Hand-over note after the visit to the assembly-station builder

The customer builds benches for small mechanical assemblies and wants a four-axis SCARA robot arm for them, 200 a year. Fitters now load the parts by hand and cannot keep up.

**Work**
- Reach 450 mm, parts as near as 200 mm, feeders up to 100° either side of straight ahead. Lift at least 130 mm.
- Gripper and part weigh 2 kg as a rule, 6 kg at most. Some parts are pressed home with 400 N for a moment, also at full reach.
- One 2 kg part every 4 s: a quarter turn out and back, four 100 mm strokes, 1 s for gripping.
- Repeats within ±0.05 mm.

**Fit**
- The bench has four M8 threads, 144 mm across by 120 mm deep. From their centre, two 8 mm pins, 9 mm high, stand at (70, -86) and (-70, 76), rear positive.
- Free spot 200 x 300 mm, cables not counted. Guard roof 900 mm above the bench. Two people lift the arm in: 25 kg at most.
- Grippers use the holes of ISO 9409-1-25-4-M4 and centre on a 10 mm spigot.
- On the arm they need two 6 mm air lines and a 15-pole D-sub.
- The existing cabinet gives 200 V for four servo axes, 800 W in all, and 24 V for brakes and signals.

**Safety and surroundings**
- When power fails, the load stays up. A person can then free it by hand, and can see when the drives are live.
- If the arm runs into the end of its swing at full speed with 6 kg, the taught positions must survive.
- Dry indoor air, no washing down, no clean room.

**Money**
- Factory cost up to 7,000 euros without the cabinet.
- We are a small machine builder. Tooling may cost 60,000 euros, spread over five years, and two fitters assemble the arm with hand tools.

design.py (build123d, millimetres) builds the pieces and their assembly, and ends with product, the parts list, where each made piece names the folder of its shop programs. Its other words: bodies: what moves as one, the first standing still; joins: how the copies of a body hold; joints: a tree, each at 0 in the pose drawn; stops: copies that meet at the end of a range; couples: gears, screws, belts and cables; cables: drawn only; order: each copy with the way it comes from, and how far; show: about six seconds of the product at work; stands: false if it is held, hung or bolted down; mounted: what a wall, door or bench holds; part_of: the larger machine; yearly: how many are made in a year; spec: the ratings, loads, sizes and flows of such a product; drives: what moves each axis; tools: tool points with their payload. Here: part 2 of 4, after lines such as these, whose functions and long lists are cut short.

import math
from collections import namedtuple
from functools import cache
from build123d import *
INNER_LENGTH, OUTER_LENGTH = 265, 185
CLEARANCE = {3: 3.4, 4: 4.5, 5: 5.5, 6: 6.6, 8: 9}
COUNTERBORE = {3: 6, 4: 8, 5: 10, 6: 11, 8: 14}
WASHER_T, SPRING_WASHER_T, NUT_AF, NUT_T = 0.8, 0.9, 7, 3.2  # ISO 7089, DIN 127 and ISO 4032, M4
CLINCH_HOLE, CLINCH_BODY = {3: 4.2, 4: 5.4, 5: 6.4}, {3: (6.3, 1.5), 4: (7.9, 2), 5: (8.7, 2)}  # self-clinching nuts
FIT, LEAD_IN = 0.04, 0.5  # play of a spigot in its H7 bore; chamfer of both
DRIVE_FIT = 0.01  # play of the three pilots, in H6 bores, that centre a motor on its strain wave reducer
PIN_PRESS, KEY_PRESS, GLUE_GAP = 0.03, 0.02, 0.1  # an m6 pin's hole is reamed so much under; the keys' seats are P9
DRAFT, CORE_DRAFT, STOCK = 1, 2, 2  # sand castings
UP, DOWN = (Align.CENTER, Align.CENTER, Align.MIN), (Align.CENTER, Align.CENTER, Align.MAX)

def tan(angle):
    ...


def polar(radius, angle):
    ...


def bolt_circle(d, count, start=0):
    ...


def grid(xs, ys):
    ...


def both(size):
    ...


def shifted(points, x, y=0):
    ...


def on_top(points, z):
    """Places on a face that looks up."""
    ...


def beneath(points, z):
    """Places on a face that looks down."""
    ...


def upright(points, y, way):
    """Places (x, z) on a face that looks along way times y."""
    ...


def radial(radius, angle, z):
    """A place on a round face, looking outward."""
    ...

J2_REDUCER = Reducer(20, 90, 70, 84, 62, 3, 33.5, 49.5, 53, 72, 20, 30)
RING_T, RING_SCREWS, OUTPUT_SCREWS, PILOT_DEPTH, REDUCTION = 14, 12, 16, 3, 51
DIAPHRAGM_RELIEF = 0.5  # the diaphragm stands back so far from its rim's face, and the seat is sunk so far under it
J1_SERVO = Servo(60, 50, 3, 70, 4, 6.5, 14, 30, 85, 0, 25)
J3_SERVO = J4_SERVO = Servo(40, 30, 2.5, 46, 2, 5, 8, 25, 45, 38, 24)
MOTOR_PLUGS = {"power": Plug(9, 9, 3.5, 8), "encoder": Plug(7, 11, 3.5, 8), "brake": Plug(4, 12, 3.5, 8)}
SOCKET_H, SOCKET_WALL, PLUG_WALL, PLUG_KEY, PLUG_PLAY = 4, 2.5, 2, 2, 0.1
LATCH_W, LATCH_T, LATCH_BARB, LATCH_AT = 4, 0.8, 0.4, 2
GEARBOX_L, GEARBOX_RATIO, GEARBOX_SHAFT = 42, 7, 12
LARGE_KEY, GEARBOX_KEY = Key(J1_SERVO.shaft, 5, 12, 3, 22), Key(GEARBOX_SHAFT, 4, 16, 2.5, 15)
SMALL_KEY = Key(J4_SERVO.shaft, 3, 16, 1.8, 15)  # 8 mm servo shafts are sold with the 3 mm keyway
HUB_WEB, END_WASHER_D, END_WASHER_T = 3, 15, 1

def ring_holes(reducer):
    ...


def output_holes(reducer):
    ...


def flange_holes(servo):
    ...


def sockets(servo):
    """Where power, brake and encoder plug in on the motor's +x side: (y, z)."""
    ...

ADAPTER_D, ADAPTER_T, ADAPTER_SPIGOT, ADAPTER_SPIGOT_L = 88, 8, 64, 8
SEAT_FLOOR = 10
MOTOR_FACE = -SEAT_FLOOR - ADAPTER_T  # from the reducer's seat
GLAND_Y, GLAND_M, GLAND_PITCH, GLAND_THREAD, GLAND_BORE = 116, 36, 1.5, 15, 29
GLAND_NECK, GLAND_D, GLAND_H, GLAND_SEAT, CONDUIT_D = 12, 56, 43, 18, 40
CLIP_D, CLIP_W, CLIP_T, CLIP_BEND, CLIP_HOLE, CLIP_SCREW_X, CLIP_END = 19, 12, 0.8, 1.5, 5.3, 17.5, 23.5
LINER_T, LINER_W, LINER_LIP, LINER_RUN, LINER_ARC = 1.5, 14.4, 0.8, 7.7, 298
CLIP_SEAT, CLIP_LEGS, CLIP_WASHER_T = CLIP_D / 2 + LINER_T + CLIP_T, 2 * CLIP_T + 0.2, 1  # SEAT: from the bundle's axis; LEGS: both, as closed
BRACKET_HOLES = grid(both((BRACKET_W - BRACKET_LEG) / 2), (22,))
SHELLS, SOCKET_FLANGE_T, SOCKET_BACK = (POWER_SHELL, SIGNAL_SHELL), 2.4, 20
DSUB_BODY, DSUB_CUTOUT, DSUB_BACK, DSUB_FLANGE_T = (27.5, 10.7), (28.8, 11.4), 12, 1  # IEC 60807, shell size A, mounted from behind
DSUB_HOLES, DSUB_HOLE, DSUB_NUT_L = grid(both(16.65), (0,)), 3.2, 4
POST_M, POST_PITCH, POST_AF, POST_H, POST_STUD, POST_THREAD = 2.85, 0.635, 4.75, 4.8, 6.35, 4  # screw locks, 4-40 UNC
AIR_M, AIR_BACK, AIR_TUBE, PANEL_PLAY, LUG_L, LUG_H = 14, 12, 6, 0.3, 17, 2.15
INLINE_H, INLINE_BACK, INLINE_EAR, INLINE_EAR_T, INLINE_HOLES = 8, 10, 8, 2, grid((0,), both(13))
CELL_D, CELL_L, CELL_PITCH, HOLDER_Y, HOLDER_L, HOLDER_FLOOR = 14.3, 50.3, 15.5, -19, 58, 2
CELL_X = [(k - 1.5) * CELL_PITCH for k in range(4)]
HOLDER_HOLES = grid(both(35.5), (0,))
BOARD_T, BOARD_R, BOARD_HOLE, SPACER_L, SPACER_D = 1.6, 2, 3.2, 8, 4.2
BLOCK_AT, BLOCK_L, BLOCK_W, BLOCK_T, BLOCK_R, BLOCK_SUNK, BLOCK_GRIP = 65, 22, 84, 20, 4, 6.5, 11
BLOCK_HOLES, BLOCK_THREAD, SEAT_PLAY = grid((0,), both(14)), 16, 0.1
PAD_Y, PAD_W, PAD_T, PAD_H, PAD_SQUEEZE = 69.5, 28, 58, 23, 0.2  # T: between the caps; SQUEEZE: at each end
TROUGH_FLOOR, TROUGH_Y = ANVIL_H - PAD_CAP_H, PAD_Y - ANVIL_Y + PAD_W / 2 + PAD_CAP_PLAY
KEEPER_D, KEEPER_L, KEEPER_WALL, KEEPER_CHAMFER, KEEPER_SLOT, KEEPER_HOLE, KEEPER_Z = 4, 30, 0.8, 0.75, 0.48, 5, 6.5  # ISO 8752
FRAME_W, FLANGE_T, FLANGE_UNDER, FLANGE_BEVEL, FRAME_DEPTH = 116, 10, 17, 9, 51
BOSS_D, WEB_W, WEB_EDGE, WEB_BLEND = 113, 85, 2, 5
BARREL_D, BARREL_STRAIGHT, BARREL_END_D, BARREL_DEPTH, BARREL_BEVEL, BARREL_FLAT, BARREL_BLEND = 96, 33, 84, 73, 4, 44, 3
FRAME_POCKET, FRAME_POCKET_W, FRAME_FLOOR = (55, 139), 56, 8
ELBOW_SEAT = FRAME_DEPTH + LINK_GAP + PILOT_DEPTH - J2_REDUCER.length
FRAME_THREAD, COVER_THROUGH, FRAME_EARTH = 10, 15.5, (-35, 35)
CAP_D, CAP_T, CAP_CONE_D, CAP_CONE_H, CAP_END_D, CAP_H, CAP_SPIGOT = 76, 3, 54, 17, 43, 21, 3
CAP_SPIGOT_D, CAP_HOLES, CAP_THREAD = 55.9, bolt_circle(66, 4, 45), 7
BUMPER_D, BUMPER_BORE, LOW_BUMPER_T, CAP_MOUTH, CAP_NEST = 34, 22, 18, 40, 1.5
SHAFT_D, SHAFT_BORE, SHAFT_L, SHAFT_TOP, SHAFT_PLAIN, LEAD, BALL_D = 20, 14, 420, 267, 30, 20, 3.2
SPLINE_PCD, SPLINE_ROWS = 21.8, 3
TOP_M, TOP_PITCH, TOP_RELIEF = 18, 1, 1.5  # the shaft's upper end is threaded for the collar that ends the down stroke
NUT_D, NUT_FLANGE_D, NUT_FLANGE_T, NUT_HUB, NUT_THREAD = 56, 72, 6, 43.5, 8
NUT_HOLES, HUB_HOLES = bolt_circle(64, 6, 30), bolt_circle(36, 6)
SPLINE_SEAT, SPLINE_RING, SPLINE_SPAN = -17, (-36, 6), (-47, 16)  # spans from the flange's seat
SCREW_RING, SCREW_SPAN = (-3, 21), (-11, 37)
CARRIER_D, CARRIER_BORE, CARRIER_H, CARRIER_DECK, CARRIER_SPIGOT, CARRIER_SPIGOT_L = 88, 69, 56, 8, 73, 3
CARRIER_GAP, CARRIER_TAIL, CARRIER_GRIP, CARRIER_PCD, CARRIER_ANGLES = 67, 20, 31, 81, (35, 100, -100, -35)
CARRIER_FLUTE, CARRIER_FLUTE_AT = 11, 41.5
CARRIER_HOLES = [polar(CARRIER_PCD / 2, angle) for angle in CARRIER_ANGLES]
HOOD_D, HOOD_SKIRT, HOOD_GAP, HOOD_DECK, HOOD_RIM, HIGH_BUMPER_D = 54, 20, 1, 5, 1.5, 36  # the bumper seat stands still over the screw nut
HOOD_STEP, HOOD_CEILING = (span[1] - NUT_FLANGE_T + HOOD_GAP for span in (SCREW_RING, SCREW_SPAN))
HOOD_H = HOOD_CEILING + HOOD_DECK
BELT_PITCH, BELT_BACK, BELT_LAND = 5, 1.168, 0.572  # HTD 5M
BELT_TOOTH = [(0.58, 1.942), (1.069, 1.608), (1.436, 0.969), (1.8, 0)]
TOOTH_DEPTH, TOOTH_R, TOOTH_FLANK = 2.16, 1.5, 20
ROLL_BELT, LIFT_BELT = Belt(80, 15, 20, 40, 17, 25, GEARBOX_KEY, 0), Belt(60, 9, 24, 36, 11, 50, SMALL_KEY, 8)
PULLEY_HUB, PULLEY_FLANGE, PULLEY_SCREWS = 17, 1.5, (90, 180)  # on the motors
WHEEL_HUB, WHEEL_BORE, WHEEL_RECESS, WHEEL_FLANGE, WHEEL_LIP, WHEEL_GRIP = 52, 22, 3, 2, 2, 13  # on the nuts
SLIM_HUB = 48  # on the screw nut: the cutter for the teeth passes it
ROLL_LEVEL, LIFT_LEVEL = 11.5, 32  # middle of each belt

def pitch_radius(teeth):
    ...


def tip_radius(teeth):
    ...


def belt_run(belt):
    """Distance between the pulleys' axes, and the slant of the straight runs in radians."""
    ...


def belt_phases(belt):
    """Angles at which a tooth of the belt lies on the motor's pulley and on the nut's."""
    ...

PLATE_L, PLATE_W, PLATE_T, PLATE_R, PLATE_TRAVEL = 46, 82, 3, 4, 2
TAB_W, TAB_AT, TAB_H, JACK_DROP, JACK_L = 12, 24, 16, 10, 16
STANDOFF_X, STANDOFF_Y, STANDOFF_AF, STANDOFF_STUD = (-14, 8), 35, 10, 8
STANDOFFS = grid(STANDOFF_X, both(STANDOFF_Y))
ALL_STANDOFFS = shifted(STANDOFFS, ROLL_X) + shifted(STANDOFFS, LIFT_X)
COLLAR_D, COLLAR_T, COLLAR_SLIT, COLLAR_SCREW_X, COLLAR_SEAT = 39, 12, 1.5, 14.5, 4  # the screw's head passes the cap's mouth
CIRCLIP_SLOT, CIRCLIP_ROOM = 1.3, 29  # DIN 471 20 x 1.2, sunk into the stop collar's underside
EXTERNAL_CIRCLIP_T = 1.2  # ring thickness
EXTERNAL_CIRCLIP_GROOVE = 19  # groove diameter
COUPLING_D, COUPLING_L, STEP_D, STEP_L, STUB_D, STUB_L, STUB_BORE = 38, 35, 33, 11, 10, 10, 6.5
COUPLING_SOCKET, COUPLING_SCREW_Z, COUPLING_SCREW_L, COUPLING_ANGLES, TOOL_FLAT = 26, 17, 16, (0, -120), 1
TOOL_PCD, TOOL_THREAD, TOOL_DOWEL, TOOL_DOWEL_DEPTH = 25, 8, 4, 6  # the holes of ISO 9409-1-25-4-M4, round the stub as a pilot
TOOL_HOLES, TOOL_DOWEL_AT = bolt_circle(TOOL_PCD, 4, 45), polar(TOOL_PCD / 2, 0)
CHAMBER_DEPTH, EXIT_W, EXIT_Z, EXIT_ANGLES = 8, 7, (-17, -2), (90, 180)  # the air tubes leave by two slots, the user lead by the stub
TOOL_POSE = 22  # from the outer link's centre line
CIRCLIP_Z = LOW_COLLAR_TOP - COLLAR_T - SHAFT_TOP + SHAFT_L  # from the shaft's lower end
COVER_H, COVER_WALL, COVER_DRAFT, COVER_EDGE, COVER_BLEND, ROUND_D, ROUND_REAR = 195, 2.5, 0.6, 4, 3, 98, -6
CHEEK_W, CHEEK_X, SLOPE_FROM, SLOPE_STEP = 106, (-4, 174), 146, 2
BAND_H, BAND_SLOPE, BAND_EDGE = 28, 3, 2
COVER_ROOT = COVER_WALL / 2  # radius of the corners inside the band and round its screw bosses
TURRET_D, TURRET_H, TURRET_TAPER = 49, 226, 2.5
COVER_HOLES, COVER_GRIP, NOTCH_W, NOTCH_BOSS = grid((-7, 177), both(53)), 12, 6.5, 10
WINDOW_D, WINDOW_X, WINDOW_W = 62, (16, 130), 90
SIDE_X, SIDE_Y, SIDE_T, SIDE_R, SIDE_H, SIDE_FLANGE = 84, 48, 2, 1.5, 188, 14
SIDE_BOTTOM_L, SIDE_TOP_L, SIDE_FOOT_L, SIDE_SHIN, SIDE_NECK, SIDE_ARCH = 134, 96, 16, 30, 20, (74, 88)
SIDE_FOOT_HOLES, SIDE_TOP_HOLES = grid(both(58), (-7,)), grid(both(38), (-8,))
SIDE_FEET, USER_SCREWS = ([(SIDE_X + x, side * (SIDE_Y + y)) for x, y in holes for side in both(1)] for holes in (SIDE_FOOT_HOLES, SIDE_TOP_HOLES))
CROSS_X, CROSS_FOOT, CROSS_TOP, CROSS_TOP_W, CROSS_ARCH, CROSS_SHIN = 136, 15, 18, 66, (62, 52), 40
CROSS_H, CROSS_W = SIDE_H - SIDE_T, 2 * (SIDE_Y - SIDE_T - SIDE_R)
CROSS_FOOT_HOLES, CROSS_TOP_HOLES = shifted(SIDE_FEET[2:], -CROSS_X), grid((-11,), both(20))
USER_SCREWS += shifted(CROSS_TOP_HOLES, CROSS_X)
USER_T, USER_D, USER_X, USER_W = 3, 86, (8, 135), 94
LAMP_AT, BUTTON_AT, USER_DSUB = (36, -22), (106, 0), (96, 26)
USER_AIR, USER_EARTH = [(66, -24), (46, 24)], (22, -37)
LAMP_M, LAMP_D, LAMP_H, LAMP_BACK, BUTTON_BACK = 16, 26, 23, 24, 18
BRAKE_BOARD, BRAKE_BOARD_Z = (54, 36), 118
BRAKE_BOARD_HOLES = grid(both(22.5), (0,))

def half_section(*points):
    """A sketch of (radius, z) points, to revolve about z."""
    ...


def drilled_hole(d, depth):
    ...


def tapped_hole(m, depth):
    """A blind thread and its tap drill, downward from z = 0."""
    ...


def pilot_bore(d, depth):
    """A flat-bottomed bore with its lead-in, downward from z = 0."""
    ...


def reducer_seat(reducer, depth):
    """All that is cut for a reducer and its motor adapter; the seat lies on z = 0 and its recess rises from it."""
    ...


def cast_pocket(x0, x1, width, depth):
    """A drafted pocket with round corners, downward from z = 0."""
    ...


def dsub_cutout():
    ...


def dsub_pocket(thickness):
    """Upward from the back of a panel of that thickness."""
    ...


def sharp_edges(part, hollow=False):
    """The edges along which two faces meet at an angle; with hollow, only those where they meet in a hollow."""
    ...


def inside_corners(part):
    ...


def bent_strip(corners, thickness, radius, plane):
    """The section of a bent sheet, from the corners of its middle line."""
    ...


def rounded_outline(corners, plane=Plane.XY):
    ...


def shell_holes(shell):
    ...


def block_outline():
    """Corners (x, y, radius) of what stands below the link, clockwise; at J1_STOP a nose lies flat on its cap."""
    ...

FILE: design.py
def make_stop_block():
    with BuildPart() as block:
        with BuildSketch():
            RectangleRounded(BLOCK_L, BLOCK_W, BLOCK_R)
        extrude(amount=BLOCK_SUNK)
        chamfer(block.edges().group_by(Axis.Z)[0], LEAD_IN)
        extrude(rounded_outline(block_outline(), Plane.XY.offset(BLOCK_SUNK)), amount=BLOCK_T - BLOCK_SUNK, dir=(0, 0, 1))
        chamfer(block.edges().group_by(Axis.Z)[-1], LEAD_IN)
        with Locations(*on_top(BLOCK_HOLES, BLOCK_T)):
            CounterBoreHole(CLEARANCE[8] / 2, COUNTERBORE[8] / 2, BLOCK_T - BLOCK_GRIP)
    return block.part


# ================================================================ outer link
@cache
def nose_barrel():
    r, end = BARREL_D / 2, BARREL_END_D / 2
    with BuildPart() as barrel:
        revolve(half_section((0, -FLANGE_T), (r + (BARREL_STRAIGHT - FLANGE_T) * tan(DRAFT), -FLANGE_T), (r, -BARREL_STRAIGHT),
                             (end, BARREL_BEVEL - BARREL_DEPTH), (end - BARREL_BEVEL, -BARREL_DEPTH), (0, -BARREL_DEPTH)), axis=Axis.Z)
        split(bisect_by=Plane((BARREL_FLAT, 0, -FRAME_DEPTH), z_dir=(1, 0, -tan(DRAFT))), keep=Keep.BOTTOM)
    return barrel.part


@cache
def outer_frame_outside():
    """The parting lies on the top face."""
    with BuildPart() as frame:
        with BuildSketch():
            with Locations((OUTER_LENGTH / 2, 0)):
                SlotCenterToCenter(OUTER_LENGTH, FRAME_W)
        extrude(amount=-FLANGE_T, taper=DRAFT)
        extrude(frame.faces().sort_by(Axis.Z)[0], amount=FLANGE_UNDER - FLANGE_T, taper=math.degrees(math.atan2(FLANGE_BEVEL, FLANGE_UNDER - FLANGE_T)))
        with BuildPart() as keel:
            with BuildSketch(Plane.XY.offset(1 - FLANGE_T)) as plan:
                Circle(BOSS_D / 2)
                Rectangle(OUTER_LENGTH, WEB_W, align=(Align.MIN, Align.CENTER))
                fillet(plan.vertices().filter_by(lambda v: 1 < v.X < BOSS_D), 2 * WEB_BLEND)
                fillet(plan.vertices().group_by(Axis.X)[-1], 2 * WEB_BLEND)
            extrude(amount=FLANGE_T - 1 - FRAME_DEPTH, taper=DRAFT)
            fillet(keel.faces().sort_by(Axis.Z)[0].edges(), WEB_EDGE)
        with Locations((OUTER_LENGTH, 0)):
            add(nose_barrel())
        fillet(inside_corners(frame.part).filter_by(lambda e: e.center().Z < -FLANGE_UNDER - 1), BARREL_BLEND)
        with BuildSketch(Plane.YZ.offset(BOSS_D / 4)):  # between the web and the flange
            toe, reach = WEB_W / 2 - 0.2, BARREL_BLEND
            with BuildLine():
                outline = Polyline((toe + reach, -FLANGE_UNDER), (toe + reach, 1 - FLANGE_UNDER), (toe - 1, 1 - FLANGE_UNDER), (toe - 1, -FLANGE_UNDER - reach), (toe, -FLANGE_UNDER - reach))
                RadiusArc(outline @ 1, outline @ 0, 1.1 * reach)
            make_face()
            mirror(about=Plane.YZ)
        extrude(amount=OUTER_LENGTH - BOSS_D / 4 - BARREL_BLEND, dir=(1, 0, 0))
    return frame.part


def frame_pocket():
    return cast_pocket(*FRAME_POCKET, FRAME_POCKET_W, FRAME_DEPTH - FRAME_FLOOR)


FRAME_M4 = [FRAME_EARTH] + ALL_STANDOFFS + SIDE_FEET + shifted(CARRIER_HOLES, OUTER_LENGTH)


def make_outer_frame():
    with BuildPart() as frame:
        add(outer_frame_outside())
        add(frame_pocket(), mode=Mode.SUBTRACT)
        with Locations(*beneath([(0, 0)], -ELBOW_SEAT)):
            add(reducer_seat(J2_REDUCER, FRAME_DEPTH - ELBOW_SEAT), mode=Mode.SUBTRACT)
        add(pilot_bore(ADAPTER_D + 1, ELBOW_SEAT - SEAT_FLOOR), mode=Mode.SUBTRACT)
        with Locations((OUTER_LENGTH, 0, 0)):
            add(pilot_bore(CARRIER_SPIGOT, -SPLINE_SEAT), mode=Mode.SUBTRACT)
        with Locations((OUTER_LENGTH, 0, SPLINE_SEAT), *beneath([(OUTER_LENGTH, 0)], -BARREL_DEPTH)):
            add(pilot_bore(NUT_D, BARREL_DEPTH + SPLINE_SEAT - 1), mode=Mode.SUBTRACT)
        with Locations(*on_top(FRAME_M4, 0), *on_top(shifted(NUT_HOLES, OUTER_LENGTH), SPLINE_SEAT)):
            add(tapped_hole(4, FRAME_THREAD), mode=Mode.SUBTRACT)
        with Locations(*COVER_HOLES[:2]):
            add(tapped_hole(3, FRAME_THREAD), mode=Mode.SUBTRACT)
        with Locations(*COVER_HOLES[2:]):  # the front pair goes through the flange
            Cylinder(3 / 2, COVER_THROUGH, align=DOWN, mode=Mode.SUBTRACT)
        with Locations(*beneath(shifted(CAP_HOLES, OUTER_LENGTH), -BARREL_DEPTH)):
            add(tapped_hole(3, CAP_THREAD), mode=Mode.SUBTRACT)
    return frame.part


CAP_FLOOR = LOW_BUMPER_T - CAP_H  # the bumper's seat; its face is flush with the rim


def make_nose_cap():
    spigot, mouth, nest = CAP_SPIGOT_D / 2, CAP_MOUTH / 2, (BUMPER_D + GLUE_GAP) / 2
    with BuildPart() as cap:
        revolve(half_section(
            (BUMPER_BORE / 2, CAP_SPIGOT), (spigot - LEAD_IN, CAP_SPIGOT), (spigot, CAP_SPIGOT - LEAD_IN), (spigot, 0), (CAP_D / 2, 0), (CAP_D / 2, 1 - CAP_T), (CAP_D / 2 - 1, -CAP_T),
            (CAP_CONE_D / 2, -CAP_T), (CAP_END_D / 2, -CAP_CONE_H), (CAP_END_D / 2, LEAD_IN - CAP_H), (CAP_END_D / 2 - LEAD_IN, -CAP_H),
            (mouth + LEAD_IN, -CAP_H), (mouth, LEAD_IN - CAP_H), (mouth, CAP_FLOOR - CAP_NEST), (nest + LEAD_IN, CAP_FLOOR - CAP_NEST), (nest, CAP_FLOOR - CAP_NEST + LEAD_IN),
            (nest, CAP_FLOOR), (BUMPER_BORE / 2, CAP_FLOOR)), axis=Axis.Z)
        with Locations(*CAP_HOLES):
            Hole(CLEARANCE[3] / 2)
    return cap.part


def make_nut_carrier():
    rim, spigot, bore, ceiling = CARRIER_D / 2, (CARRIER_SPIGOT - FIT) / 2, CARRIER_BORE / 2, CARRIER_H - CARRIER_DECK
    with BuildPart() as carrier:
        revolve(half_section(
            (bore, LEAD_IN - CARRIER_SPIGOT_L), (bore + LEAD_IN, -CARRIER_SPIGOT_L), (spigot - LEAD_IN, -CARRIER_SPIGOT_L), (spigot, LEAD_IN - CARRIER_SPIGOT_L), (spigot, 0), (rim, 0),
            (rim, CARRIER_H - LEAD_IN), (rim - LEAD_IN, CARRIER_H), (NUT_D / 2 + LEAD_IN, CARRIER_H), (NUT_D / 2, CARRIER_H - LEAD_IN), (NUT_D / 2, ceiling), (bore, ceiling)), axis=Axis.Z)
        with BuildSketch(Plane.XY.offset(ceiling)):  # the way out for both belts
            Rectangle(CARRIER_D, CARRIER_GAP, align=(Align.MAX, Align.CENTER))
            with Locations((-CARRIER_TAIL, 0)):
                Rectangle(CARRIER_D, CARRIER_D, align=(Align.MAX, Align.CENTER))
        extrude(amount=-CARRIER_H, mode=Mode.SUBTRACT)
        with BuildSketch(Plane.XY.offset(CARRIER_GRIP)):  # flutes for the screw heads
            with Locations(*[Rot(0, 0, angle) * Pos(CARRIER_FLUTE_AT + 5, 0) for angle in CARRIER_ANGLES]):
                SlotCenterToCenter(10, CARRIER_FLUTE)
        extrude(amount=CARRIER_H, mode=Mode.SUBTRACT)
        with Locations(*CARRIER_HOLES):
            Hole(CLEARANCE[4] / 2)
        with Locations(*NUT_HOLES):
            Hole(4 / 2)
    return carrier.part


def make_bumper_seat():
    """It stands on the flange of the screw nut's ring, at z = 0."""
    skirt, ring, rim, room, nest, top = NUT_FLANGE_D / 2, NUT_D / 2, HOOD_D / 2, NUT_HUB / 2 + HOOD_GAP, (HIGH_BUMPER_D + GLUE_GAP) / 2, HOOD_H + HOOD_RIM
    with BuildPart() as seat:
        revolve(half_section(
            (ring + LEAD_IN, 0), (skirt, 0), (skirt, HOOD_SKIRT), (rim, HOOD_SKIRT), (rim, top - LEAD_IN), (rim - LEAD_IN, top), (nest + LEAD_IN, top), (nest, top - LEAD_IN),
            (nest, HOOD_H), (BUMPER_BORE / 2, HOOD_H), (BUMPER_BORE / 2, HOOD_CEILING), (room, HOOD_CEILING), (room, HOOD_STEP), (ring, HOOD_STEP), (ring, LEAD_IN)), axis=Axis.Z)
        with Locations(*NUT_HOLES):
            Hole(CLEARANCE[4] / 2)
    return seat.part


def tooth_gaps(teeth):
    """The grooves of an HTD 5M pulley; the first lies on x."""
    root = tip_radius(teeth) - TOOTH_DEPTH + TOOTH_R
    touch, out = Vector(root, 0) + Vector(polar(TOOTH_R, 90 + TOOTH_FLANK)), Vector(polar(2 * TOOTH_R, TOOTH_FLANK))
    with BuildSketch() as gap:
        with BuildLine():
            arc = ThreePointArc(touch, (root - TOOTH_R, 0), (touch.X, -touch.Y))
            Polyline(arc @ 1, (touch.X + out.X, -touch.Y - out.Y), touch + out, arc @ 0)
        make_face()
    with BuildSketch() as gaps:
        with PolarLocations(0, teeth):
            add(gap.sketch)
    return gaps.sketch


ROLL_WHEEL_H = ROLL_LEVEL + ROLL_BELT.face / 2 + 0.5 - (SPLINE_SEAT + SPLINE_SPAN[1])  # from the nut's end face
LIFT_WHEEL_H = CARRIER_H + SCREW_SPAN[0] - (LIFT_LEVEL - LIFT_BELT.face / 2 - 0.5)


def nut_pulley(belt, shoulder, hub, rim):
    """It seats on the nut's end face at z = 0, and its teeth begin at shoulder; rim: its section, onward from the hub."""
    recess, end = NUT_HUB / 2, rim[-1][1]
    with BuildPart() as pulley:
        revolve(half_section(
            (WHEEL_BORE / 2, 0), (recess, 0), (recess, LEAD_IN - WHEEL_RECESS), (recess + LEAD_IN, -WHEEL_RECESS), (hub / 2, -WHEEL_RECESS), (hub / 2, rim[0][1]),
            *rim, (WHEEL_BORE / 2, end)), axis=Axis.Z)
        with BuildSketch(Plane.XY.offset(shoulder)):
            add(tooth_gaps(belt.nut))
        extrude(amount=belt.face + 1, dir=(0, 0, 1), mode=Mode.SUBTRACT)
        with Locations(*on_top(HUB_HOLES, end)):
            CounterBoreHole(CLEARANCE[4] / 2, COUNTERBORE[4] / 2, end - WHEEL_GRIP)
    return pulley.part


def make_spline_pulley():
    """It stands on its nut, so its flange is next to the hub."""
    tip, shoulder, end = tip_radius(ROLL_BELT.nut), ROLL_WHEEL_H - ROLL_BELT.face - 1, ROLL_WHEEL_H
    return nut_pulley(ROLL_BELT, shoulder, WHEEL_HUB, [
        (tip + WHEEL_LIP, shoulder - WHEEL_FLANGE), (tip + WHEEL_LIP, shoulder), (tip, shoulder), (tip, end - LEAD_IN), (tip - LEAD_IN, end)])


def make_screw_pulley():
    """It hangs under its nut, so its flange is at the far end."""
    tip, shoulder, end = tip_radius(LIFT_BELT.nut), LIFT_WHEEL_H - LIFT_BELT.face - 1, LIFT_WHEEL_H
    return nut_pulley(LIFT_BELT, shoulder, SLIM_HUB, [
        (tip - LEAD_IN, shoulder), (tip, shoulder + LEAD_IN), (tip, end), (tip + WHEEL_LIP, end), (tip + WHEEL_LIP, end + WHEEL_FLANGE)])


def motor_plate_cutouts():
    with BuildSketch() as cutouts:
        Circle(J4_SERVO.pilot / 2 + 0.1)
        with Locations(*STANDOFFS):
            SlotCenterToCenter(2 * PLATE_TRAVEL, CLEARANCE[4])
    return cutouts.sketch


TAB_FACE = TAB_AT + PLATE_R + PLATE_T
JACKS = [radial(TAB_FACE, 180, -JACK_DROP) * Pos(0, y) for y in both(STANDOFF_Y)]


def make_motor_plate():
    middle = [(0, PLATE_T / 2), (PLATE_T / 2 - TAB_FACE, PLATE_T / 2), (PLATE_T / 2 - TAB_FACE, -TAB_H)]
    with BuildPart() as plate:
        Box(PLATE_L, PLATE_W, PLATE_T, align=UP)
        fillet(plate.edges().filter_by(Axis.Z).group_by(Axis.X)[-1], PLATE_R)
        for y in both(STANDOFF_Y):  # tabs for the jack screws
            extrude(bent_strip(middle, PLATE_T, PLATE_R, Plane.XZ.offset(y)), amount=TAB_W / 2, both=True)
        extrude(motor_plate_cutouts(), amount=PLATE_T, mode=Mode.SUBTRACT)
        with Locations(*flange_holes(J4_SERVO)):
            Hole(CLINCH_HOLE[4] / 2)
        with Locations(*JACKS):
            Cylinder(4 / 2, PLATE_T, align=DOWN, mode=Mode.SUBTRACT)
    return plate.part


def side_frame_outline(bottom, top):
    """Corners (x, z) of the wall, with its legs carried down to bottom and its neck up to top."""
    half = [(SIDE_ARCH[0] / 2, SIDE_ARCH[1]), (SIDE_BOTTOM_L / 2 - SIDE_FOOT_L, SIDE_SHIN), (SIDE_BOTTOM_L / 2 - SIDE_FOOT_L, bottom), (SIDE_BOTTOM_L / 2, bottom),
            (SIDE_BOTTOM_L / 2, SIDE_SHIN), (SIDE_TOP_L / 2, SIDE_H - SIDE_NECK), (SIDE_TOP_L / 2, top)]
    return half + [(-x, z) for x, z in half[::-1]]


SIDE_SPACERS = shifted(BRAKE_BOARD_HOLES, 0, BRAKE_BOARD_Z)


def make_side_frame():
    """Its outer face lies on y = 0; feet and top flange point to -y."""
    middle = [(-SIDE_FLANGE, SIDE_T / 2), (-SIDE_T / 2, SIDE_T / 2), (-SIDE_T / 2, SIDE_H - SIDE_T / 2), (-SIDE_FLANGE, SIDE_H - SIDE_T / 2)]
    with BuildPart() as side:
        extrude(bent_strip(middle, SIDE_T, SIDE_R, Plane.YZ), amount=SIDE_BOTTOM_L, both=True)
        with BuildSketch(Plane.XZ):
            Polygon(*side_frame_outline(-1, SIDE_H + 1), align=None)
        extrude(amount=2 * SIDE_FLANGE, both=True, mode=Mode.INTERSECT)
        with Locations(*SIDE_FOOT_HOLES):
            Cylinder(CLEARANCE[4] / 2, SIDE_T, align=UP, mode=Mode.SUBTRACT)
        with Locations(*on_top(SIDE_TOP_HOLES, SIDE_H)):
            Cylinder(CLINCH_HOLE[4] / 2, SIDE_T, align=DOWN, mode=Mode.SUBTRACT)
        with Locations(*upright(SIDE_SPACERS, 0, 1)):
            Cylinder(SPACER_D / 2, SIDE_T, align=DOWN, mode=Mode.SUBTRACT)
    return side.part


def cross_frame_outline(bottom, top):
    """Corners (y, z) of the wall, with its legs carried down to bottom and its neck up to top; both belts pass through the arch."""
    half = [(CROSS_ARCH[0] / 4, CROSS_ARCH[1]), (CROSS_ARCH[0] / 2, CROSS_SHIN), (CROSS_ARCH[0] / 2, bottom), (CROSS_W / 2, bottom), (CROSS_W / 2, CROSS_SHIN),
            (CROSS_TOP_W / 2, CROSS_H - SIDE_NECK), (CROSS_TOP_W / 2, top)]
    return half + [(-y, z) for y, z in half[::-1]]

def make_cross_frame():
    """The middle of its wall lies on x = 0; the feet point to +x and the top flange to -x."""
    middle = [(CROSS_FOOT, SIDE_T / 2), (0, SIDE_T / 2), (0, CROSS_H - SIDE_T / 2), (-CROSS_TOP, CROSS_H - SIDE_T / 2)]
    with BuildPart() as cross:
        extrude(bent_strip(middle, SIDE_T, SIDE_R, Plane.XZ), amount=CROSS_W, both=True)
        with BuildSketch(Plane.YZ):
            Polygon(*cross_frame_outline(-1, CROSS_H + 1), align=None)
        extrude(amount=2 * CROSS_TOP, both=True, mode=Mode.INTERSECT)
        with Locations(*CROSS_FOOT_HOLES):
            Cylinder(CLEARANCE[4] / 2, SIDE_T, align=UP, mode=Mode.SUBTRACT)
        with Locations(*on_top(CROSS_TOP_HOLES, CROSS_H)):
            Cylinder(CLINCH_HOLE[4] / 2, SIDE_T, align=DOWN, mode=Mode.SUBTRACT)
    return cross.part


def user_panel_blank():
    with BuildSketch() as blank:
        Circle(USER_D / 2)
        with Locations((sum(USER_X) / 2, 0)):
            RectangleRounded(USER_X[1] - USER_X[0], USER_W, 5)
        Circle(GLAND_M / 2 + PANEL_PLAY / 2, mode=Mode.SUBTRACT)
        with Locations(LAMP_AT, BUTTON_AT):
            Circle(LAMP_M / 2 + PANEL_PLAY / 2, mode=Mode.SUBTRACT)
        with Locations(*USER_AIR):
            Circle(AIR_M / 2 + PANEL_PLAY / 2, mode=Mode.SUBTRACT)
        with Locations(USER_DSUB):
            add(dsub_cutout(), mode=Mode.SUBTRACT)
        with Locations(*USER_SCREWS):
            Circle(CLEARANCE[4] / 2, mode=Mode.SUBTRACT)
    return blank.sketch


def make_user_panel():
    with BuildPart() as panel:
        extrude(user_panel_blank(), amount=USER_T)
        with Locations(USER_DSUB):
            add(dsub_pocket(USER_T), mode=Mode.SUBTRACT)
        with Locations(*BRACKET_HOLES):
            Hole(3 / 2)
        with Locations(USER_EARTH):
            Hole(CLINCH_HOLE[4] / 2)
    return panel.part


def cover_body(wall):
    """The cover's outside, or with a wall the room inside it."""
    edge = COVER_EDGE - wall
    slope = lambda step: Plane((SLOPE_FROM - step - wall * math.sqrt(2), 0, COVER_H), z_dir=(1, 0, 1))
    with BuildPart() as rounds:
        with BuildSketch():
            with Locations(((OUTER_LENGTH + ROUND_REAR) / 2, 0)):
                SlotCenterToCenter(OUTER_LENGTH - ROUND_REAR, ROUND_D - 2 * wall)
        extrude(amount=COVER_H - wall, taper=COVER_DRAFT)
        split(bisect_by=slope(SLOPE_STEP), keep=Keep.BOTTOM)
        fillet([e for e in rounds.edges() if e.bounding_box().min.Z > BAND_H], edge)
    with BuildPart() as cheeks:
        with BuildSketch():
            with Locations((sum(CHEEK_X) / 2, 0)):
                Rectangle(CHEEK_X[1] - CHEEK_X[0] - 2 * wall, CHEEK_W - 2 * wall)
        extrude(amount=COVER_H - wall, taper=COVER_DRAFT)
        split(bisect_by=slope(0), keep=Keep.BOTTOM)
        fillet([e for e in cheeks.edges() if e.bounding_box().max.Z > BAND_H], edge)
    with BuildPart() as band:
        with BuildSketch():
            with Locations((OUTER_LENGTH / 2, 0)):
                SlotCenterToCenter(OUTER_LENGTH, FRAME_W - 2 * wall)
        extrude(amount=2 * BAND_H, taper=COVER_DRAFT)
        split(bisect_by=Plane((0, 0, BAND_H - wall), z_dir=(tan(BAND_SLOPE), 0, 1)), keep=Keep.BOTTOM)
        if wall:
            extrude(screw_notches(NOTCH_BOSS, 0), amount=BAND_H, taper=-COVER_DRAFT, mode=Mode.SUBTRACT)  # screw bosses
            fillet(sharp_edges(band.part).filter_by(lambda e: e.center().Z > 1), COVER_ROOT)
        else:
            fillet(band.faces().sort_by(Axis.Z)[-1].edges(), BAND_EDGE)
    with BuildPart() as turret:
        with Locations((OUTER_LENGTH, 0, TURRET_H / 2)):
            Cone(TURRET_D / 2 - wall + TURRET_H / 2 * tan(TURRET_TAPER), TURRET_D / 2 - wall, TURRET_H / 2, align=UP)
        if not wall:
            fillet(turret.faces().sort_by(Axis.Z)[-1].edges(), BAND_EDGE)
    with BuildPart() as body:
        add([rounds.part, cheeks.part, band.part, turret.part])
        corners = inside_corners(body.part)
        fillet([e for e in corners if e.distance_to(turret.part) < 0.01] if wall else corners, COVER_BLEND)
    return body.part


def screw_notches(width, z):
    with BuildSketch(Plane.XY.offset(z)) as notches:
        with Locations(*[(x, y + math.copysign(NOTCH_W / 2, y)) for x, y in COVER_HOLES]):
            SlotCenterToCenter(NOTCH_W, width, rotation=90)
    return notches.sketch


@cache
def cover_outside():
    with BuildPart() as outside:
        add(cover_body(0))
        extrude(screw_notches(NOTCH_W, COVER_GRIP), amount=BAND_H, taper=-COVER_DRAFT, mode=Mode.SUBTRACT)
    return outside.part


@cache
def cover_hollow():
    with BuildPart() as hollow:
        add(cover_body(COVER_WALL))
        with BuildSketch(Plane.XY.offset(COVER_H)):  # window over the user panel
            Circle(WINDOW_D / 2)
            with Locations((sum(WINDOW_X) / 2, 0)):
                RectangleRounded(WINDOW_X[1] - WINDOW_X[0], WINDOW_W, 5)
        extrude(amount=-COVER_WALL)
        with Locations(*COVER_HOLES):
            Cylinder(CLEARANCE[3] / 2, COVER_GRIP, align=UP)
    return hollow.part


def make_cover():
    with BuildPart() as cover:
        add(cover_outside())
        add(cover_hollow(), mode=Mode.SUBTRACT)
    return cover.part


# ================================================================ on the shaft
def clamp_collar(bore):
    with BuildPart() as collar:
        Cylinder(COLLAR_D / 2, COLLAR_T, align=UP)
        Hole(bore / 2)
        chamfer(collar.edges().filter_by(GeomType.CIRCLE), LEAD_IN)
        Box(COLLAR_D, COLLAR_SLIT, COLLAR_T, align=(Align.MIN, Align.CENTER, Align.MIN), mode=Mode.SUBTRACT)
        with BuildSketch(Plane.XZ.offset(-COLLAR_SEAT)):  # seat of the clamp screw
            with Locations((COLLAR_SCREW_X + 5, COLLAR_T / 2)):
                SlotCenterToCenter(10, COUNTERBORE[4])
        extrude(amount=-COLLAR_D, mode=Mode.SUBTRACT)
        with Locations(*upright([(COLLAR_SCREW_X, COLLAR_T / 2)], 0, 1)):
            Cylinder(CLEARANCE[4] / 2, COLLAR_D, align=UP, mode=Mode.SUBTRACT)
            Cylinder(4 / 2, COLLAR_D, align=DOWN, mode=Mode.SUBTRACT)
    return collar.part


def make_stop_collar():
    """It stands on a circlip, which takes the up stop's blow; its clamp screw keeps it there."""
    with BuildPart() as collar:
        add(clamp_collar(SHAFT_D))
        Cylinder(CIRCLIP_ROOM / 2, EXTERNAL_CIRCLIP_T, align=UP, mode=Mode.SUBTRACT)
    return collar.part


def make_top_collar():
    """Its thread takes the down stop's blow, and its clamp screw locks it; M18 x 1"""
    return clamp_collar(TOP_M)


TOOL_TIP = COUPLING_SOCKET - COUPLING_L - STEP_L - STUB_L


def make_tool_coupling():
    """The shaft's end seats on z = 0."""
    top, step, stub = COUPLING_SOCKET, COUPLING_SOCKET - COUPLING_L, COUPLING_SOCKET - COUPLING_L - STEP_L
    r1, r2, r3, c = COUPLING_D / 2, STEP_D / 2, STUB_D / 2, LEAD_IN
    with BuildPart() as coupling:
        revolve(half_section(
            (STUB_BORE / 2, -CHAMBER_DEPTH), (SHAFT_BORE / 2, -CHAMBER_DEPTH), (SHAFT_BORE / 2, 0), (SHAFT_D / 2, 0), (SHAFT_D / 2, top - c), (SHAFT_D / 2 + c, top),
            (r1 - c, top), (r1, top - c), (r1, step + c), (r1 - c, step), (r2, step),
            (r2, stub + c), (r2 - c, stub), (r3, stub), (r3, TOOL_TIP + c), (r3 - c, TOOL_TIP), (STUB_BORE / 2, TOOL_TIP)), axis=Axis.Z)
        with Locations(*[radial(0, angle, COUPLING_SCREW_Z) for angle in COUPLING_ANGLES]):
            Cylinder(6 / 2, COUPLING_D, align=UP, mode=Mode.SUBTRACT)
        for angle in EXIT_ANGLES:
            with BuildSketch(radial(0, angle, sum(EXIT_Z) / 2)):
                SlotOverall(EXIT_Z[1] - EXIT_Z[0], EXIT_W)
            extrude(amount=COUPLING_D, mode=Mode.SUBTRACT)
        with Locations(*beneath(TOOL_HOLES, stub)):
            add(tapped_hole(4, TOOL_THREAD), mode=Mode.SUBTRACT)
        with Locations(*beneath([TOOL_DOWEL_AT], stub)):
            add(drilled_hole(TOOL_DOWEL, TOOL_DOWEL_DEPTH), mode=Mode.SUBTRACT)
    return coupling.part


# ================================================================ bought units
ROLLER_AT, ROLLER, FLEX_WALL, DIAPHRAGM = 8, 3, 0.8, 2


def make_reducer_ring(reducer):
    """Outer ring of the crossed roller bearing, with the hat-shaped flexspline."""
    flex, race, rim = reducer.flex_d / 2, reducer.pilot / 2 + 0.03, (reducer.od - DRIVE_FIT) / 2
    with BuildPart() as ring:
        revolve(half_section(
            (flex, DIAPHRAGM_RELIEF), (race, DIAPHRAGM_RELIEF), (race, 0), (rim - LEAD_IN, 0), (rim, LEAD_IN), (rim, RING_T - LEAD_IN), (rim - LEAD_IN, RING_T),
            (race, RING_T), (race, ROLLER_AT + ROLLER), (race + ROLLER, ROLLER_AT),
            (race, ROLLER_AT - ROLLER), (race, DIAPHRAGM), (flex + FLEX_WALL, DIAPHRAGM), (flex + FLEX_WALL, reducer.length - 3), (flex, reducer.length - 3)), axis=Axis.Z)
        with Locations(*ring_holes(reducer)):
            Hole(CLEARANCE[reducer.m] / 2)
    return ring.part


def make_reducer_output(reducer):
    """Circular spline on the bearing's inner ring, with the rollers as a ridge."""
    bore, rim, low = reducer.flex_d / 2 + FLEX_WALL + 0.1, (reducer.pilot - FIT) / 2, DIAPHRAGM + 0.5
    with BuildPart() as output:
        revolve(half_section((bore, low), (rim, low), (rim, ROLLER_AT - ROLLER), (rim + ROLLER, ROLLER_AT), (rim, ROLLER_AT + ROLLER),
                             (rim, reducer.length - LEAD_IN), (rim - LEAD_IN, reducer.length), (bore, reducer.length)), axis=Axis.Z)
        with Locations(*on_top(output_holes(reducer), reducer.length)):
            Cylinder(reducer.m / 2, 2 * reducer.m + 3, align=DOWN, mode=Mode.SUBTRACT)
    return output.part


def key_place(key):
    """On the +x side of a motor's shaft."""
    return radial(key.shaft / 2 - key.depth, 0, key.at)


@cache
def key_seat(key):
    with BuildPart() as seat:
        with BuildSketch(key_place(key)):
            SlotOverall(key.length, key.w - KEY_PRESS)
        extrude(amount=key.w)
    return seat.part


@cache
def keyed_bore(key, length):
    """A hub's bore and keyway, upward from z = 0."""
    with BuildPart() as bore:
        Cylinder(key.shaft / 2, length, align=UP)
        Box(key.shaft / 2 + key.w - key.depth + 0.2, key.w, length, align=(Align.MIN, Align.CENTER, Align.MIN))
    return bore.part


SHAFT_END = MOTOR_FACE + J1_SERVO.shaft_l


def make_wave_generator(reducer):
    """Cam, Oldham coupling and hub in one"""
    cam, low, high, hub, bore = reducer.flex_d / 2 - 0.05, reducer.length - 16, reducer.length - 5, 13, J1_SERVO.shaft / 2
    with BuildPart() as generator:
        revolve(half_section((bore, -4), (hub, -4), (hub, low), (cam, low), (cam, high), (9, high), (9, SHAFT_END + HUB_WEB),
                             (CLEARANCE[5] / 2, SHAFT_END + HUB_WEB), (CLEARANCE[5] / 2, SHAFT_END), (bore, SHAFT_END)), axis=Axis.Z)
        with Locations((0, 0, MOTOR_FACE)):
            add(keyed_bore(LARGE_KEY, J1_SERVO.shaft_l), mode=Mode.SUBTRACT)
    return generator.part


def servo_section(servo, z):
    """The square case, its corners relieved for the flange screws."""
    with BuildSketch(Plane.XY.offset(z)) as section:
        RectangleRounded(servo.frame, servo.frame, 3)
        with PolarLocations(servo.pcd / 2 + 6, 4, 45):
            RectangleRounded(20, 20, 9, mode=Mode.SUBTRACT)
    return section.sketch


def servo_socket(servo, which):
    y, z = sockets(servo)[which]
    return Pos(servo.frame / 2 + SOCKET_H, y, z) * Rot(0, 90, 0)


@cache
def plug_nose(plug, oversize):
    """The keyed nose of a plug, downward from z = 0."""
    with BuildPart() as nose:
        Box(plug.w + oversize, plug.l + oversize, plug.depth, align=DOWN)
        with Locations((plug.w / 2, 0)):
            Box(PLUG_KEY + oversize, PLUG_KEY + oversize, plug.depth, align=DOWN)
    return nose.part


@cache
def socket_block(plug, length=SOCKET_H + 1):
    """Its mouth lies on z = 0."""
    with BuildPart() as block:
        Box(plug.w + 2 * SOCKET_WALL, plug.l + 2 * SOCKET_WALL, length, align=DOWN)
        add(plug_nose(plug, 0), mode=Mode.SUBTRACT)
        with Locations((-plug.w / 2 - SOCKET_WALL, 0, -LATCH_AT)):  # notch for the plug's latch
            Box(2 * (LATCH_BARB + PLUG_PLAY), LATCH_W + 2 * PLUG_PLAY, SOCKET_H - LATCH_AT, align=DOWN, mode=Mode.SUBTRACT)
    return block.part


def make_servo_case(servo):
    with BuildPart() as case:
        with BuildSketch():
            RectangleRounded(servo.frame, servo.frame, 3)
            with Locations(*flange_holes(servo)):
                Circle(CLEARANCE[4] / 2, mode=Mode.SUBTRACT)
        extrude(amount=-servo.flange)
        extrude(servo_section(servo, 0), amount=-servo.body)
        Cylinder((servo.pilot - DRIVE_FIT) / 2, servo.pilot_h, align=UP)
        chamfer(case.faces().sort_by(Axis.Z)[-1].edges(), 0.3)
        with Locations(servo_socket(servo, "power")):
            add(socket_block(MOTOR_PLUGS["power"]))
        Hole(servo.shaft / 2 + 0.03)
        with Locations((0, 0, -10)):  # the stator's bore
            Cylinder(servo.frame / 4 + 0.5, servo.body - 18, align=DOWN, mode=Mode.SUBTRACT)
    return case.part


def make_servo_rotor(servo):
    with BuildPart() as rotor:
        with Locations((0, 0, servo.shaft_l)):
            Cylinder((servo.shaft - 0.01) / 2, servo.shaft_l + servo.body + servo.brake + 8, align=DOWN)
        chamfer(rotor.faces().sort_by(Axis.Z)[-1].edges(), LEAD_IN)
        with Locations((0, 0, -10.1)):  # magnets
            Cylinder(servo.frame / 4, servo.body - 18.2, align=DOWN)
        add(key_seat(LARGE_KEY if servo.shaft > 10 else SMALL_KEY), mode=Mode.SUBTRACT)
        if servo.shaft > 10:
            with Locations((0, 0, servo.shaft_l)):
                Cylinder(5 / 2, 10, align=DOWN, mode=Mode.SUBTRACT)
    return rotor.part


def make_servo_brake(servo):
    with BuildPart() as brake:
        extrude(servo_section(servo, -servo.body), amount=-servo.brake)
        with Locations(servo_socket(servo, "brake")):
            add(socket_block(MOTOR_PLUGS["brake"]))
        Hole(servo.shaft / 2 + 0.3)
    return brake.part


def make_servo_encoder(servo):
    with BuildPart() as encoder:
        extrude(servo_section(servo, -servo.body - servo.brake), amount=-servo.encoder)
        chamfer(encoder.faces().sort_by(Axis.Z)[0].edges(), 1)
        with Locations(servo_socket(servo, "encoder")):
            add(socket_block(MOTOR_PLUGS["encoder"]))
        with Locations((0, 0, -servo.body - servo.brake)):
            Cylinder(servo.frame / 3, servo.encoder - 6, align=DOWN, mode=Mode.SUBTRACT)
    return encoder.part


def make_plug(size):
    wall = -size.w / 2 - SOCKET_WALL
    arm, catch, root = wall - PLUG_PLAY, -LATCH_AT - PLUG_PLAY / 2, size.h - 2
    with BuildPart() as plug:
        Box(size.w + 2 * PLUG_WALL, size.l + 2 * PLUG_WALL, size.h, align=UP)
        fillet(plug.edges().filter_by(Axis.Z), 1.5)
        add(plug_nose(size, -PLUG_PLAY))
        with BuildSketch(Plane.XZ):  # latch
            Polygon((0, size.h), (arm - LATCH_T, size.h), (arm - LATCH_T, catch - 1.5), (arm, catch - 1.5), (wall + LATCH_BARB, catch - 0.3),
                    (wall + LATCH_BARB, catch), (arm, catch), (arm, root), (0, root), align=None)
        extrude(amount=LATCH_W / 2, both=True)
    return plug.part


def make_inline_socket(plug):
    """Its ears seat on z = 0."""
    with BuildPart() as socket:
        with BuildSketch():
            SlotCenterToCenter(2 * INLINE_HOLES[1][1], INLINE_EAR, rotation=90)
            with Locations(*INLINE_HOLES):
                Circle(CLEARANCE[3] / 2, mode=Mode.SUBTRACT)
        extrude(amount=INLINE_EAR_T)
        with Locations((0, 0, INLINE_H)):
            add(socket_block(plug, INLINE_H + INLINE_BACK))
            add(plug_nose(plug, 0), mode=Mode.SUBTRACT)
    return socket.part


def make_gearbox_case():
    """The motor's own flange at its output; the motor goes on across the other diagonal."""
    servo = J4_SERVO
    with BuildPart() as case:
        with BuildSketch():
            RectangleRounded(servo.frame, servo.frame, 3)
            with Locations(*flange_holes(servo)):
                Circle(CLEARANCE[4] / 2, mode=Mode.SUBTRACT)
        extrude(amount=-servo.flange)
        extrude(servo_section(servo, 0), amount=-GEARBOX_L)
        with BuildSketch(Plane.XY.offset(-GEARBOX_L)):
            SlotCenterToCenter(servo.pcd - 4, 12, rotation=135)
            with Locations(*bolt_circle(servo.pcd, 2, 135)):
                Circle(4 / 2, mode=Mode.SUBTRACT)
        extrude(amount=8)
        Cylinder((servo.pilot - FIT) / 2, servo.pilot_h, align=UP)
        Hole(GEARBOX_SHAFT / 2 + 0.03)
        with Locations((0, 0, -6)):
            Cylinder(14, GEARBOX_L, align=DOWN, mode=Mode.SUBTRACT)
        with Locations((0, 0, -GEARBOX_L)):
            Cylinder(servo.pilot / 2, servo.pilot_h + 0.5, align=UP, mode=Mode.SUBTRACT)
    return case.part


def make_gearbox_output():
    servo = J4_SERVO
    with BuildPart() as output:
        with Locations((0, 0, servo.shaft_l)):
            Cylinder((GEARBOX_SHAFT - 0.01) / 2, servo.shaft_l + 7, align=DOWN)
        chamfer(output.faces().sort_by(Axis.Z)[-1].edges(), LEAD_IN)
        with Locations((0, 0, -6.1)):  # planet carrier
            Cylinder(13.95, 8.5, align=DOWN)
        add(key_seat(GEARBOX_KEY), mode=Mode.SUBTRACT)
    return output.part


def make_gearbox_input():
    """The sun's hub, bored to the motor's shaft and its key."""
    with BuildPart() as hub:
        with Locations((0, 0, -14.7)):
            Cylinder(13.95, 6, align=DOWN)
            Cylinder(8, GEARBOX_L - 14.7 - 5, align=DOWN)
        with Locations((0, 0, -GEARBOX_L)):
            add(keyed_bore(SMALL_KEY, J4_SERVO.shaft_l), mode=Mode.SUBTRACT)
    return hub.part


def make_shaft():
    """Ball screw and spline in one, with a flat for the coupling, a groove for the circlip and a thread for the top collar; its lower end lies on z = 0."""
    r, track, shoulder, neck = (SHAFT_D - 0.02) / 2, SHAFT_D / 2 + BALL_D / 5, SHAFT_L - COLLAR_T, TOP_M / 2 - 0.7 * TOP_PITCH
    with BuildPart() as turn:
        with BuildLine():
            helix = Helix(LEAD, LEAD, track)
        with BuildSketch(Plane.XZ):
            with Locations((track, 0)):
                Circle(BALL_D / 2)
        sweep(path=helix, is_frenet=True)
    with BuildPart() as shaft:
        Cylinder(r, SHAFT_L, align=UP, rotation=(0, 0, 90))
        Hole(SHAFT_BORE / 2)
        chamfer(shaft.edges().filter_by(GeomType.CIRCLE), LEAD_IN)
        with Locations(*[(0, 0, z) for z in range(SHAFT_PLAIN + 2, SHAFT_L - LEAD - 2, LEAD)]):
            add(turn.part, mode=Mode.SUBTRACT)
        with Locations(*bolt_circle(SPLINE_PCD, SPLINE_ROWS, 180)):
            Cylinder(BALL_D / 2, SHAFT_L, align=UP, mode=Mode.SUBTRACT)
        with Locations((SHAFT_D / 2 - TOOL_FLAT, 0, COUPLING_SCREW_Z)):
            Box(SHAFT_D, SHAFT_D, 10, align=(Align.MIN, Align.CENTER, Align.CENTER), mode=Mode.SUBTRACT)
        with BuildSketch(Plane.XY.offset(CIRCLIP_Z)):
            Circle(SHAFT_D)
            Circle(EXTERNAL_CIRCLIP_GROOVE / 2, mode=Mode.SUBTRACT)
        extrude(amount=CIRCLIP_SLOT, mode=Mode.SUBTRACT)
        revolve(half_section((SHAFT_D, shoulder), (SHAFT_D, SHAFT_L), (TOP_M / 2 - LEAD_IN, SHAFT_L), (TOP_M / 2, SHAFT_L - LEAD_IN), (TOP_M / 2, shoulder + TOP_RELIEF),
                             (neck, shoulder + TOP_RELIEF), (neck, shoulder)), axis=Axis.Z, mode=Mode.SUBTRACT)
    return shaft.part


def make_nut_ring(span):
    """Flanged outer ring of a nut's support bearing; the flange seats on z = 0."""
    with BuildPart() as ring:
        with Locations((0, 0, span[0])):
            Cylinder((NUT_D - FIT) / 2, span[1] - span[0], align=UP)
        chamfer(ring.faces().sort_by(Axis.Z)[0].edges(), LEAD_IN)
        Cylinder(NUT_FLANGE_D / 2, NUT_FLANGE_T, align=UP)
        Hole(NUT_HUB / 2 + 0.03)
        with Locations((0, 0, span[0] + 5), (0, 0, span[1] - 5)):
            Torus(NUT_HUB / 2 + 0.5, 2.05, mode=Mode.SUBTRACT)
        with Locations(*NUT_HOLES):
            Hole(CLEARANCE[4] / 2)
    return ring.part


def make_nut(span, ring, pulley_face):
    with BuildPart() as nut:
        with Locations((0, 0, span[0])):
            Cylinder((NUT_HUB - FIT) / 2, span[1] - span[0], align=UP)
        chamfer(nut.edges().filter_by(GeomType.CIRCLE), LEAD_IN)
        with Locations((0, 0, ring[0] + 5), (0, 0, ring[1] - 5)):  # the two rows of balls
            Torus(NUT_HUB / 2 + 0.5, 2)
        Hole(SHAFT_D / 2 + 0.02)
        with Locations(*on_top(HUB_HOLES, pulley_face)):
            Cylinder(4 / 2, 2 * NUT_THREAD + 2, mode=Mode.SUBTRACT)
    return nut.part


def make_spline_nut():
    """Its rows of balls are drawn as ridges in the shaft's straight grooves."""
    with BuildPart() as nut:
        add(make_nut(SPLINE_SPAN, SPLINE_RING, SPLINE_SPAN[1]))
        with Locations(*on_top(bolt_circle(SPLINE_PCD, SPLINE_ROWS, 180 + TOOL_POSE - belt_phases(ROLL_BELT)[1]), SPLINE_SPAN[0] + 8)):
            Cylinder(BALL_D / 2 - 0.02, SPLINE_SPAN[1] - SPLINE_SPAN[0] - 16, align=UP)
    return nut.part


def belt_point(belt, s, h):
    """The point s along the loop, clockwise from the top of the motor's pulley, and h outside the pitch line."""
    (centres, slant), r1, r2 = belt_run(belt), pitch_radius(belt.motor), pitch_radius(belt.nut)
    run, wrap, sin, cos = centres * math.cos(slant), r2 * (math.pi - 2 * slant), math.sin(slant), math.cos(slant)
    if s < run:
        return (r1 + h) * sin + s * cos, (r1 + h) * cos - s * sin
    if s < run + wrap:
        x, y = polar(r2 + h, 90 - math.degrees(slant + (s - run) / r2))
        return centres + x, y
    s -= run + wrap
    if s < run:
        return centres + (r2 + h) * sin - s * cos, -(r2 + h) * cos - s * sin
    return polar(r1 + h, math.degrees(slant - (s - run) / r1) - 90)


def make_belt(belt):
    half = [(u, -BELT_LAND - depth) for u, depth in BELT_TOOTH]
    inside = [belt_point(belt, (k + 0.5) * BELT_PITCH + u, h) for k in range(belt.teeth) for u, h in [(-u, h) for u, h in half[::-1]] + half]
    (centres, slant), r1, r2 = belt_run(belt), pitch_radius(belt.motor) + BELT_BACK, pitch_radius(belt.nut) + BELT_BACK
    (x1, y1), (x2, y2) = polar(r1, 90 - math.degrees(slant)), polar(r2, 90 - math.degrees(slant))
    with BuildPart() as loop:
        with BuildLine() as back:
            Line((x1, y1), (centres + x2, y2))
            ThreePointArc((centres + x2, y2), (centres + r2, 0), (centres + x2, -y2))
            Line((centres + x2, -y2), (x1, -y1))
            ThreePointArc((x1, -y1), (-r1, 0), (x1, y1))
        extrude(Face(back.wire(), [Wire.make_polygon(inside)]), amount=belt.width, dir=(0, 0, 1))
    return loop.part


def set_screw_seat(belt):
    """Radius and height at which the set screws enter a motor's pulley: in its hub, or else between its teeth."""
    return (PULLEY_HUB / 2, belt.hub / 2) if belt.hub else (tip_radius(belt.motor) - TOOTH_DEPTH, PULLEY_FLANGE + belt.face / 2)


def make_motor_pulley(belt):
    """Its end toward the motor lies on z = 0; the other end has a lead-in for the belt."""
    tip, teeth_z, end = tip_radius(belt.motor), belt.hub + PULLEY_FLANGE, belt.hub + PULLEY_FLANGE + belt.face
    with BuildPart() as pulley:
        revolve(half_section((0, teeth_z), (tip, teeth_z), (tip, end - 1), (tip - 1, end), (0, end)), axis=Axis.Z)
        with BuildSketch(Plane.XY.offset(teeth_z)):
            add(tooth_gaps(belt.motor))
        extrude(amount=belt.face, dir=(0, 0, 1), mode=Mode.SUBTRACT)
        with Locations((0, 0, belt.hub)):
            Cylinder(round(tip + 2), PULLEY_FLANGE, align=UP)
        Cylinder(PULLEY_HUB / 2, teeth_z, align=UP)
        add(keyed_bore(belt.key, end), mode=Mode.SUBTRACT)
        with Locations(*[radial(0, angle, set_screw_seat(belt)[1]) for angle in PULLEY_SCREWS]):
            Cylinder(4 / 2, tip, align=UP, mode=Mode.SUBTRACT)
    return pulley.part


def hexagon(across_flats, z=0):
    with BuildSketch(Plane.XY.offset(z)) as section:
        RegularPolygon(across_flats / 2, 6, major_radius=False, rotation=30)
    return section.sketch


def make_gland():
    """Swivel fitting for the conduit; it seats on z = 0."""
    r, socket = GLAND_D / 2, CONDUIT_D / 2 + 0.5
    with BuildPart() as gland:
        with Locations((0, 0, GLAND_NECK)):
            Cylinder(r, GLAND_H - GLAND_NECK, align=UP)
        chamfer(gland.faces().sort_by(Axis.Z)[-1].edges(), 6.5)
        fillet(gland.edges().filter_by(GeomType.CIRCLE).group_by(Axis.Z)[1], 10)
        with Locations(*on_top(bolt_circle(GLAND_D + 3, 18), GLAND_NECK)):  # grip flutes
            Cylinder(2.5, GLAND_H, align=UP, mode=Mode.SUBTRACT)
        extrude(hexagon(44), amount=GLAND_NECK)
        Cylinder(GLAND_M / 2, GLAND_THREAD, align=DOWN)
        Hole(GLAND_BORE / 2)
        with Locations((0, 0, GLAND_SEAT)):
            Cylinder(socket, GLAND_H, align=UP, mode=Mode.SUBTRACT)
    return gland.part


def make_round_socket(shell):
    with BuildPart() as socket:
        with BuildSketch():
            RectangleRounded(shell.flange, shell.flange, 3)
            with Locations(*shell_holes(shell)):
                Circle(3.1 / 2, mode=Mode.SUBTRACT)
        extrude(amount=SOCKET_FLANGE_T)
        Cylinder(shell.boss / 2, SOCKET_BACK, align=DOWN)
        Cylinder(shell.front / 2, 18, align=UP)
        with Locations((0, 0, 6)):
            Cylinder(shell.front / 2 - 2, 12, align=UP, mode=Mode.SUBTRACT)
            with Locations((0, shell.front / 2 - 2)):  # key
                Box(2, 3, 11, align=UP)
            for circle, count, length in shell.rings:  # the long pins are earths, which make first and break last
                with Locations(*bolt_circle(circle, count)):
                    Cylinder(shell.pin / 2, length, align=UP)
    return socket.part


def make_dsub():
    """The front of its flange lies on z = 0; each ear has a nut for a screw lock."""
    with BuildPart() as socket:
        with BuildSketch():
            RectangleRounded(39.2, 12.5, 1)
        extrude(amount=-DSUB_FLANGE_T)
        with Locations(*DSUB_HOLES):
            Cylinder(2.5, DSUB_NUT_L, align=DOWN)
            Hole(POST_M / 2)
        with BuildSketch():
            RectangleRounded(*DSUB_BODY, 2)
        extrude(amount=-DSUB_BACK)
        with BuildSketch() as shell:
            Trapezoid(25.2, 7.9, 80)
            fillet(shell.vertices(), 2)
        extrude(amount=6)
        with Locations(*on_top([((k - 7) * 1.37, 1.42 if k % 2 else -1.42) for k in range(15)], 6)):
            Cylinder(0.55, 4, align=DOWN, mode=Mode.SUBTRACT)
    return socket.part


def make_air_union():
    with BuildPart() as union:
        revolve(half_section((2, 9), (2, 0), (AIR_TUBE / 2, 0), (AIR_TUBE / 2, -AIR_BACK), (AIR_M / 2, -AIR_BACK), (AIR_M / 2, 0), (AIR_M / 2, 20), (4.5, 20), (4.5, 22.5),
                             (6, 22.5), (6, 25), (AIR_TUBE / 2, 25), (AIR_TUBE / 2, 9)), axis=Axis.Z)
        extrude(hexagon(17), amount=4)
        Hole(2)
    return union.part


def make_lamp():
    with BuildPart() as lamp:
        Cylinder(LAMP_D / 2, LAMP_H, align=UP)
        fillet(lamp.faces().sort_by(Axis.Z)[-1].edges(), LAMP_D / 2 - 2)
        Cylinder(LAMP_M / 2, 14, align=DOWN)
        Cylinder(LAMP_M / 2 - 1, LAMP_BACK, align=DOWN)
    return lamp.part


def make_button():
    with BuildPart() as button:
        Cylinder(9, 2, align=UP)
        chamfer(button.faces().sort_by(Axis.Z)[-1].edges(), 0.8)
        Cylinder(6, 2.5, align=UP)
        Cylinder(LAMP_M / 2, 12, align=DOWN)
        Cylinder(LAMP_M / 2 - 1, BUTTON_BACK, align=DOWN)
    return button.part


def make_ring_terminal():
    """The ring lies on z = 0 and its wire leaves along x."""
    with BuildPart() as terminal:
        with BuildSketch():
            Circle(4)
            Rectangle(8, 2.8, align=(Align.MIN, Align.CENTER))
            Circle(4.3 / 2, mode=Mode.SUBTRACT)
        extrude(amount=WASHER_T)
        with Locations(radial(LUG_L, 0, LUG_H)):
            Cylinder(4.3 / 2, 10, align=DOWN)
    return terminal.part


def make_clip_band():
    """Drawn closed. Its lower leg lies on z = 0, the bundle runs along y, and the screw is at +x."""
    loop, bend, upper = CLIP_SEAT - CLIP_T / 2, CLIP_BEND + CLIP_T / 2, CLIP_LEGS - CLIP_T / 2  # to the middle of the band
    fall = math.degrees(math.asin((CLIP_SEAT - upper - bend) / (loop + bend)))
    heel = polar(loop + bend, fall)[0]
    with BuildPart() as band:
        with BuildLine(Plane.XZ) as path:
            Line((CLIP_END, CLIP_T / 2), (0, CLIP_T / 2))
            CenterArc((0, CLIP_SEAT), loop, -90, -270 - fall)
            CenterArc((heel, upper + bend), bend, 180 - fall, 90 + fall)
            Line((heel, upper), (CLIP_END, upper))
        with BuildSketch(Plane(origin=(CLIP_END, 0, CLIP_T / 2), x_dir=(0, 1, 0), z_dir=(-1, 0, 0))):
            Rectangle(CLIP_W, CLIP_T)
        sweep(path=path.line)
        with Locations((CLIP_SCREW_X, 0)):
            Cylinder(CLIP_HOLE / 2, CLIP_LEGS, align=UP, mode=Mode.SUBTRACT)
        fillet(band.edges().filter_by(Axis.Z).group_by(Axis.X)[-1], 0.4 * CLIP_W)
    return band.part


def make_clip_liner():
    with BuildPart() as liner:
        with BuildSketch(Plane.YZ) as channel:  # its lips grip the band's edges
            with Locations((0, (CLIP_T + LINER_T - LINER_LIP) / 2)):
                Rectangle(LINER_W, CLIP_T + LINER_T + LINER_LIP)
            with Locations((0, CLIP_T / 2)):
                Rectangle(CLIP_W + 0.1, CLIP_T + 0.1, mode=Mode.SUBTRACT)
            Rectangle(CLIP_W - 4, 2 * LINER_LIP, align=(Align.CENTER, Align.MAX), mode=Mode.SUBTRACT)
        extrude(amount=LINER_RUN)
        revolve(channel.sketch, axis=Axis((0, 0, CLIP_SEAT), (0, 1, 0)), revolution_arc=LINER_ARC)
        split(bisect_by=Plane.XY)  # the screw presses the lips flat on the bracket
    return liner.part


def make_cell_holder():
    width = 4 * CELL_PITCH + 2
    with BuildPart() as holder:
        Box(width, HOLDER_L, HOLDER_FLOOR + CELL_D - 5, align=UP)
        with BuildSketch():
            SlotCenterToCenter(2 * HOLDER_HOLES[1][0], 8)
            with Locations(*HOLDER_HOLES):
                Circle(CLEARANCE[3] / 2, mode=Mode.SUBTRACT)
        extrude(amount=HOLDER_FLOOR)
        with Locations(*upright(grid(CELL_X, (HOLDER_FLOOR + CELL_D / 2,)), 0, 1)):
            Cylinder(CELL_D / 2, CELL_L, mode=Mode.SUBTRACT)
    return holder.part


def make_stop_pad():
    """At its free length."""
    with BuildPart() as pad:
        Box(PAD_T + 2 * PAD_SQUEEZE, PAD_W, PAD_H, align=UP)
        fillet(pad.edges(), 1)
        with Locations(radial(0, 0, KEEPER_Z - TROUGH_FLOOR)):
            Hole(KEEPER_HOLE / 2)
    return pad.part


def make_cell():
    with BuildPart() as cell:
        Cylinder(CELL_D / 2, CELL_L - 1.2, align=UP)
        chamfer(cell.edges().filter_by(GeomType.CIRCLE), 0.4)
        Cylinder(2.5, CELL_L, align=UP)
    return cell.part
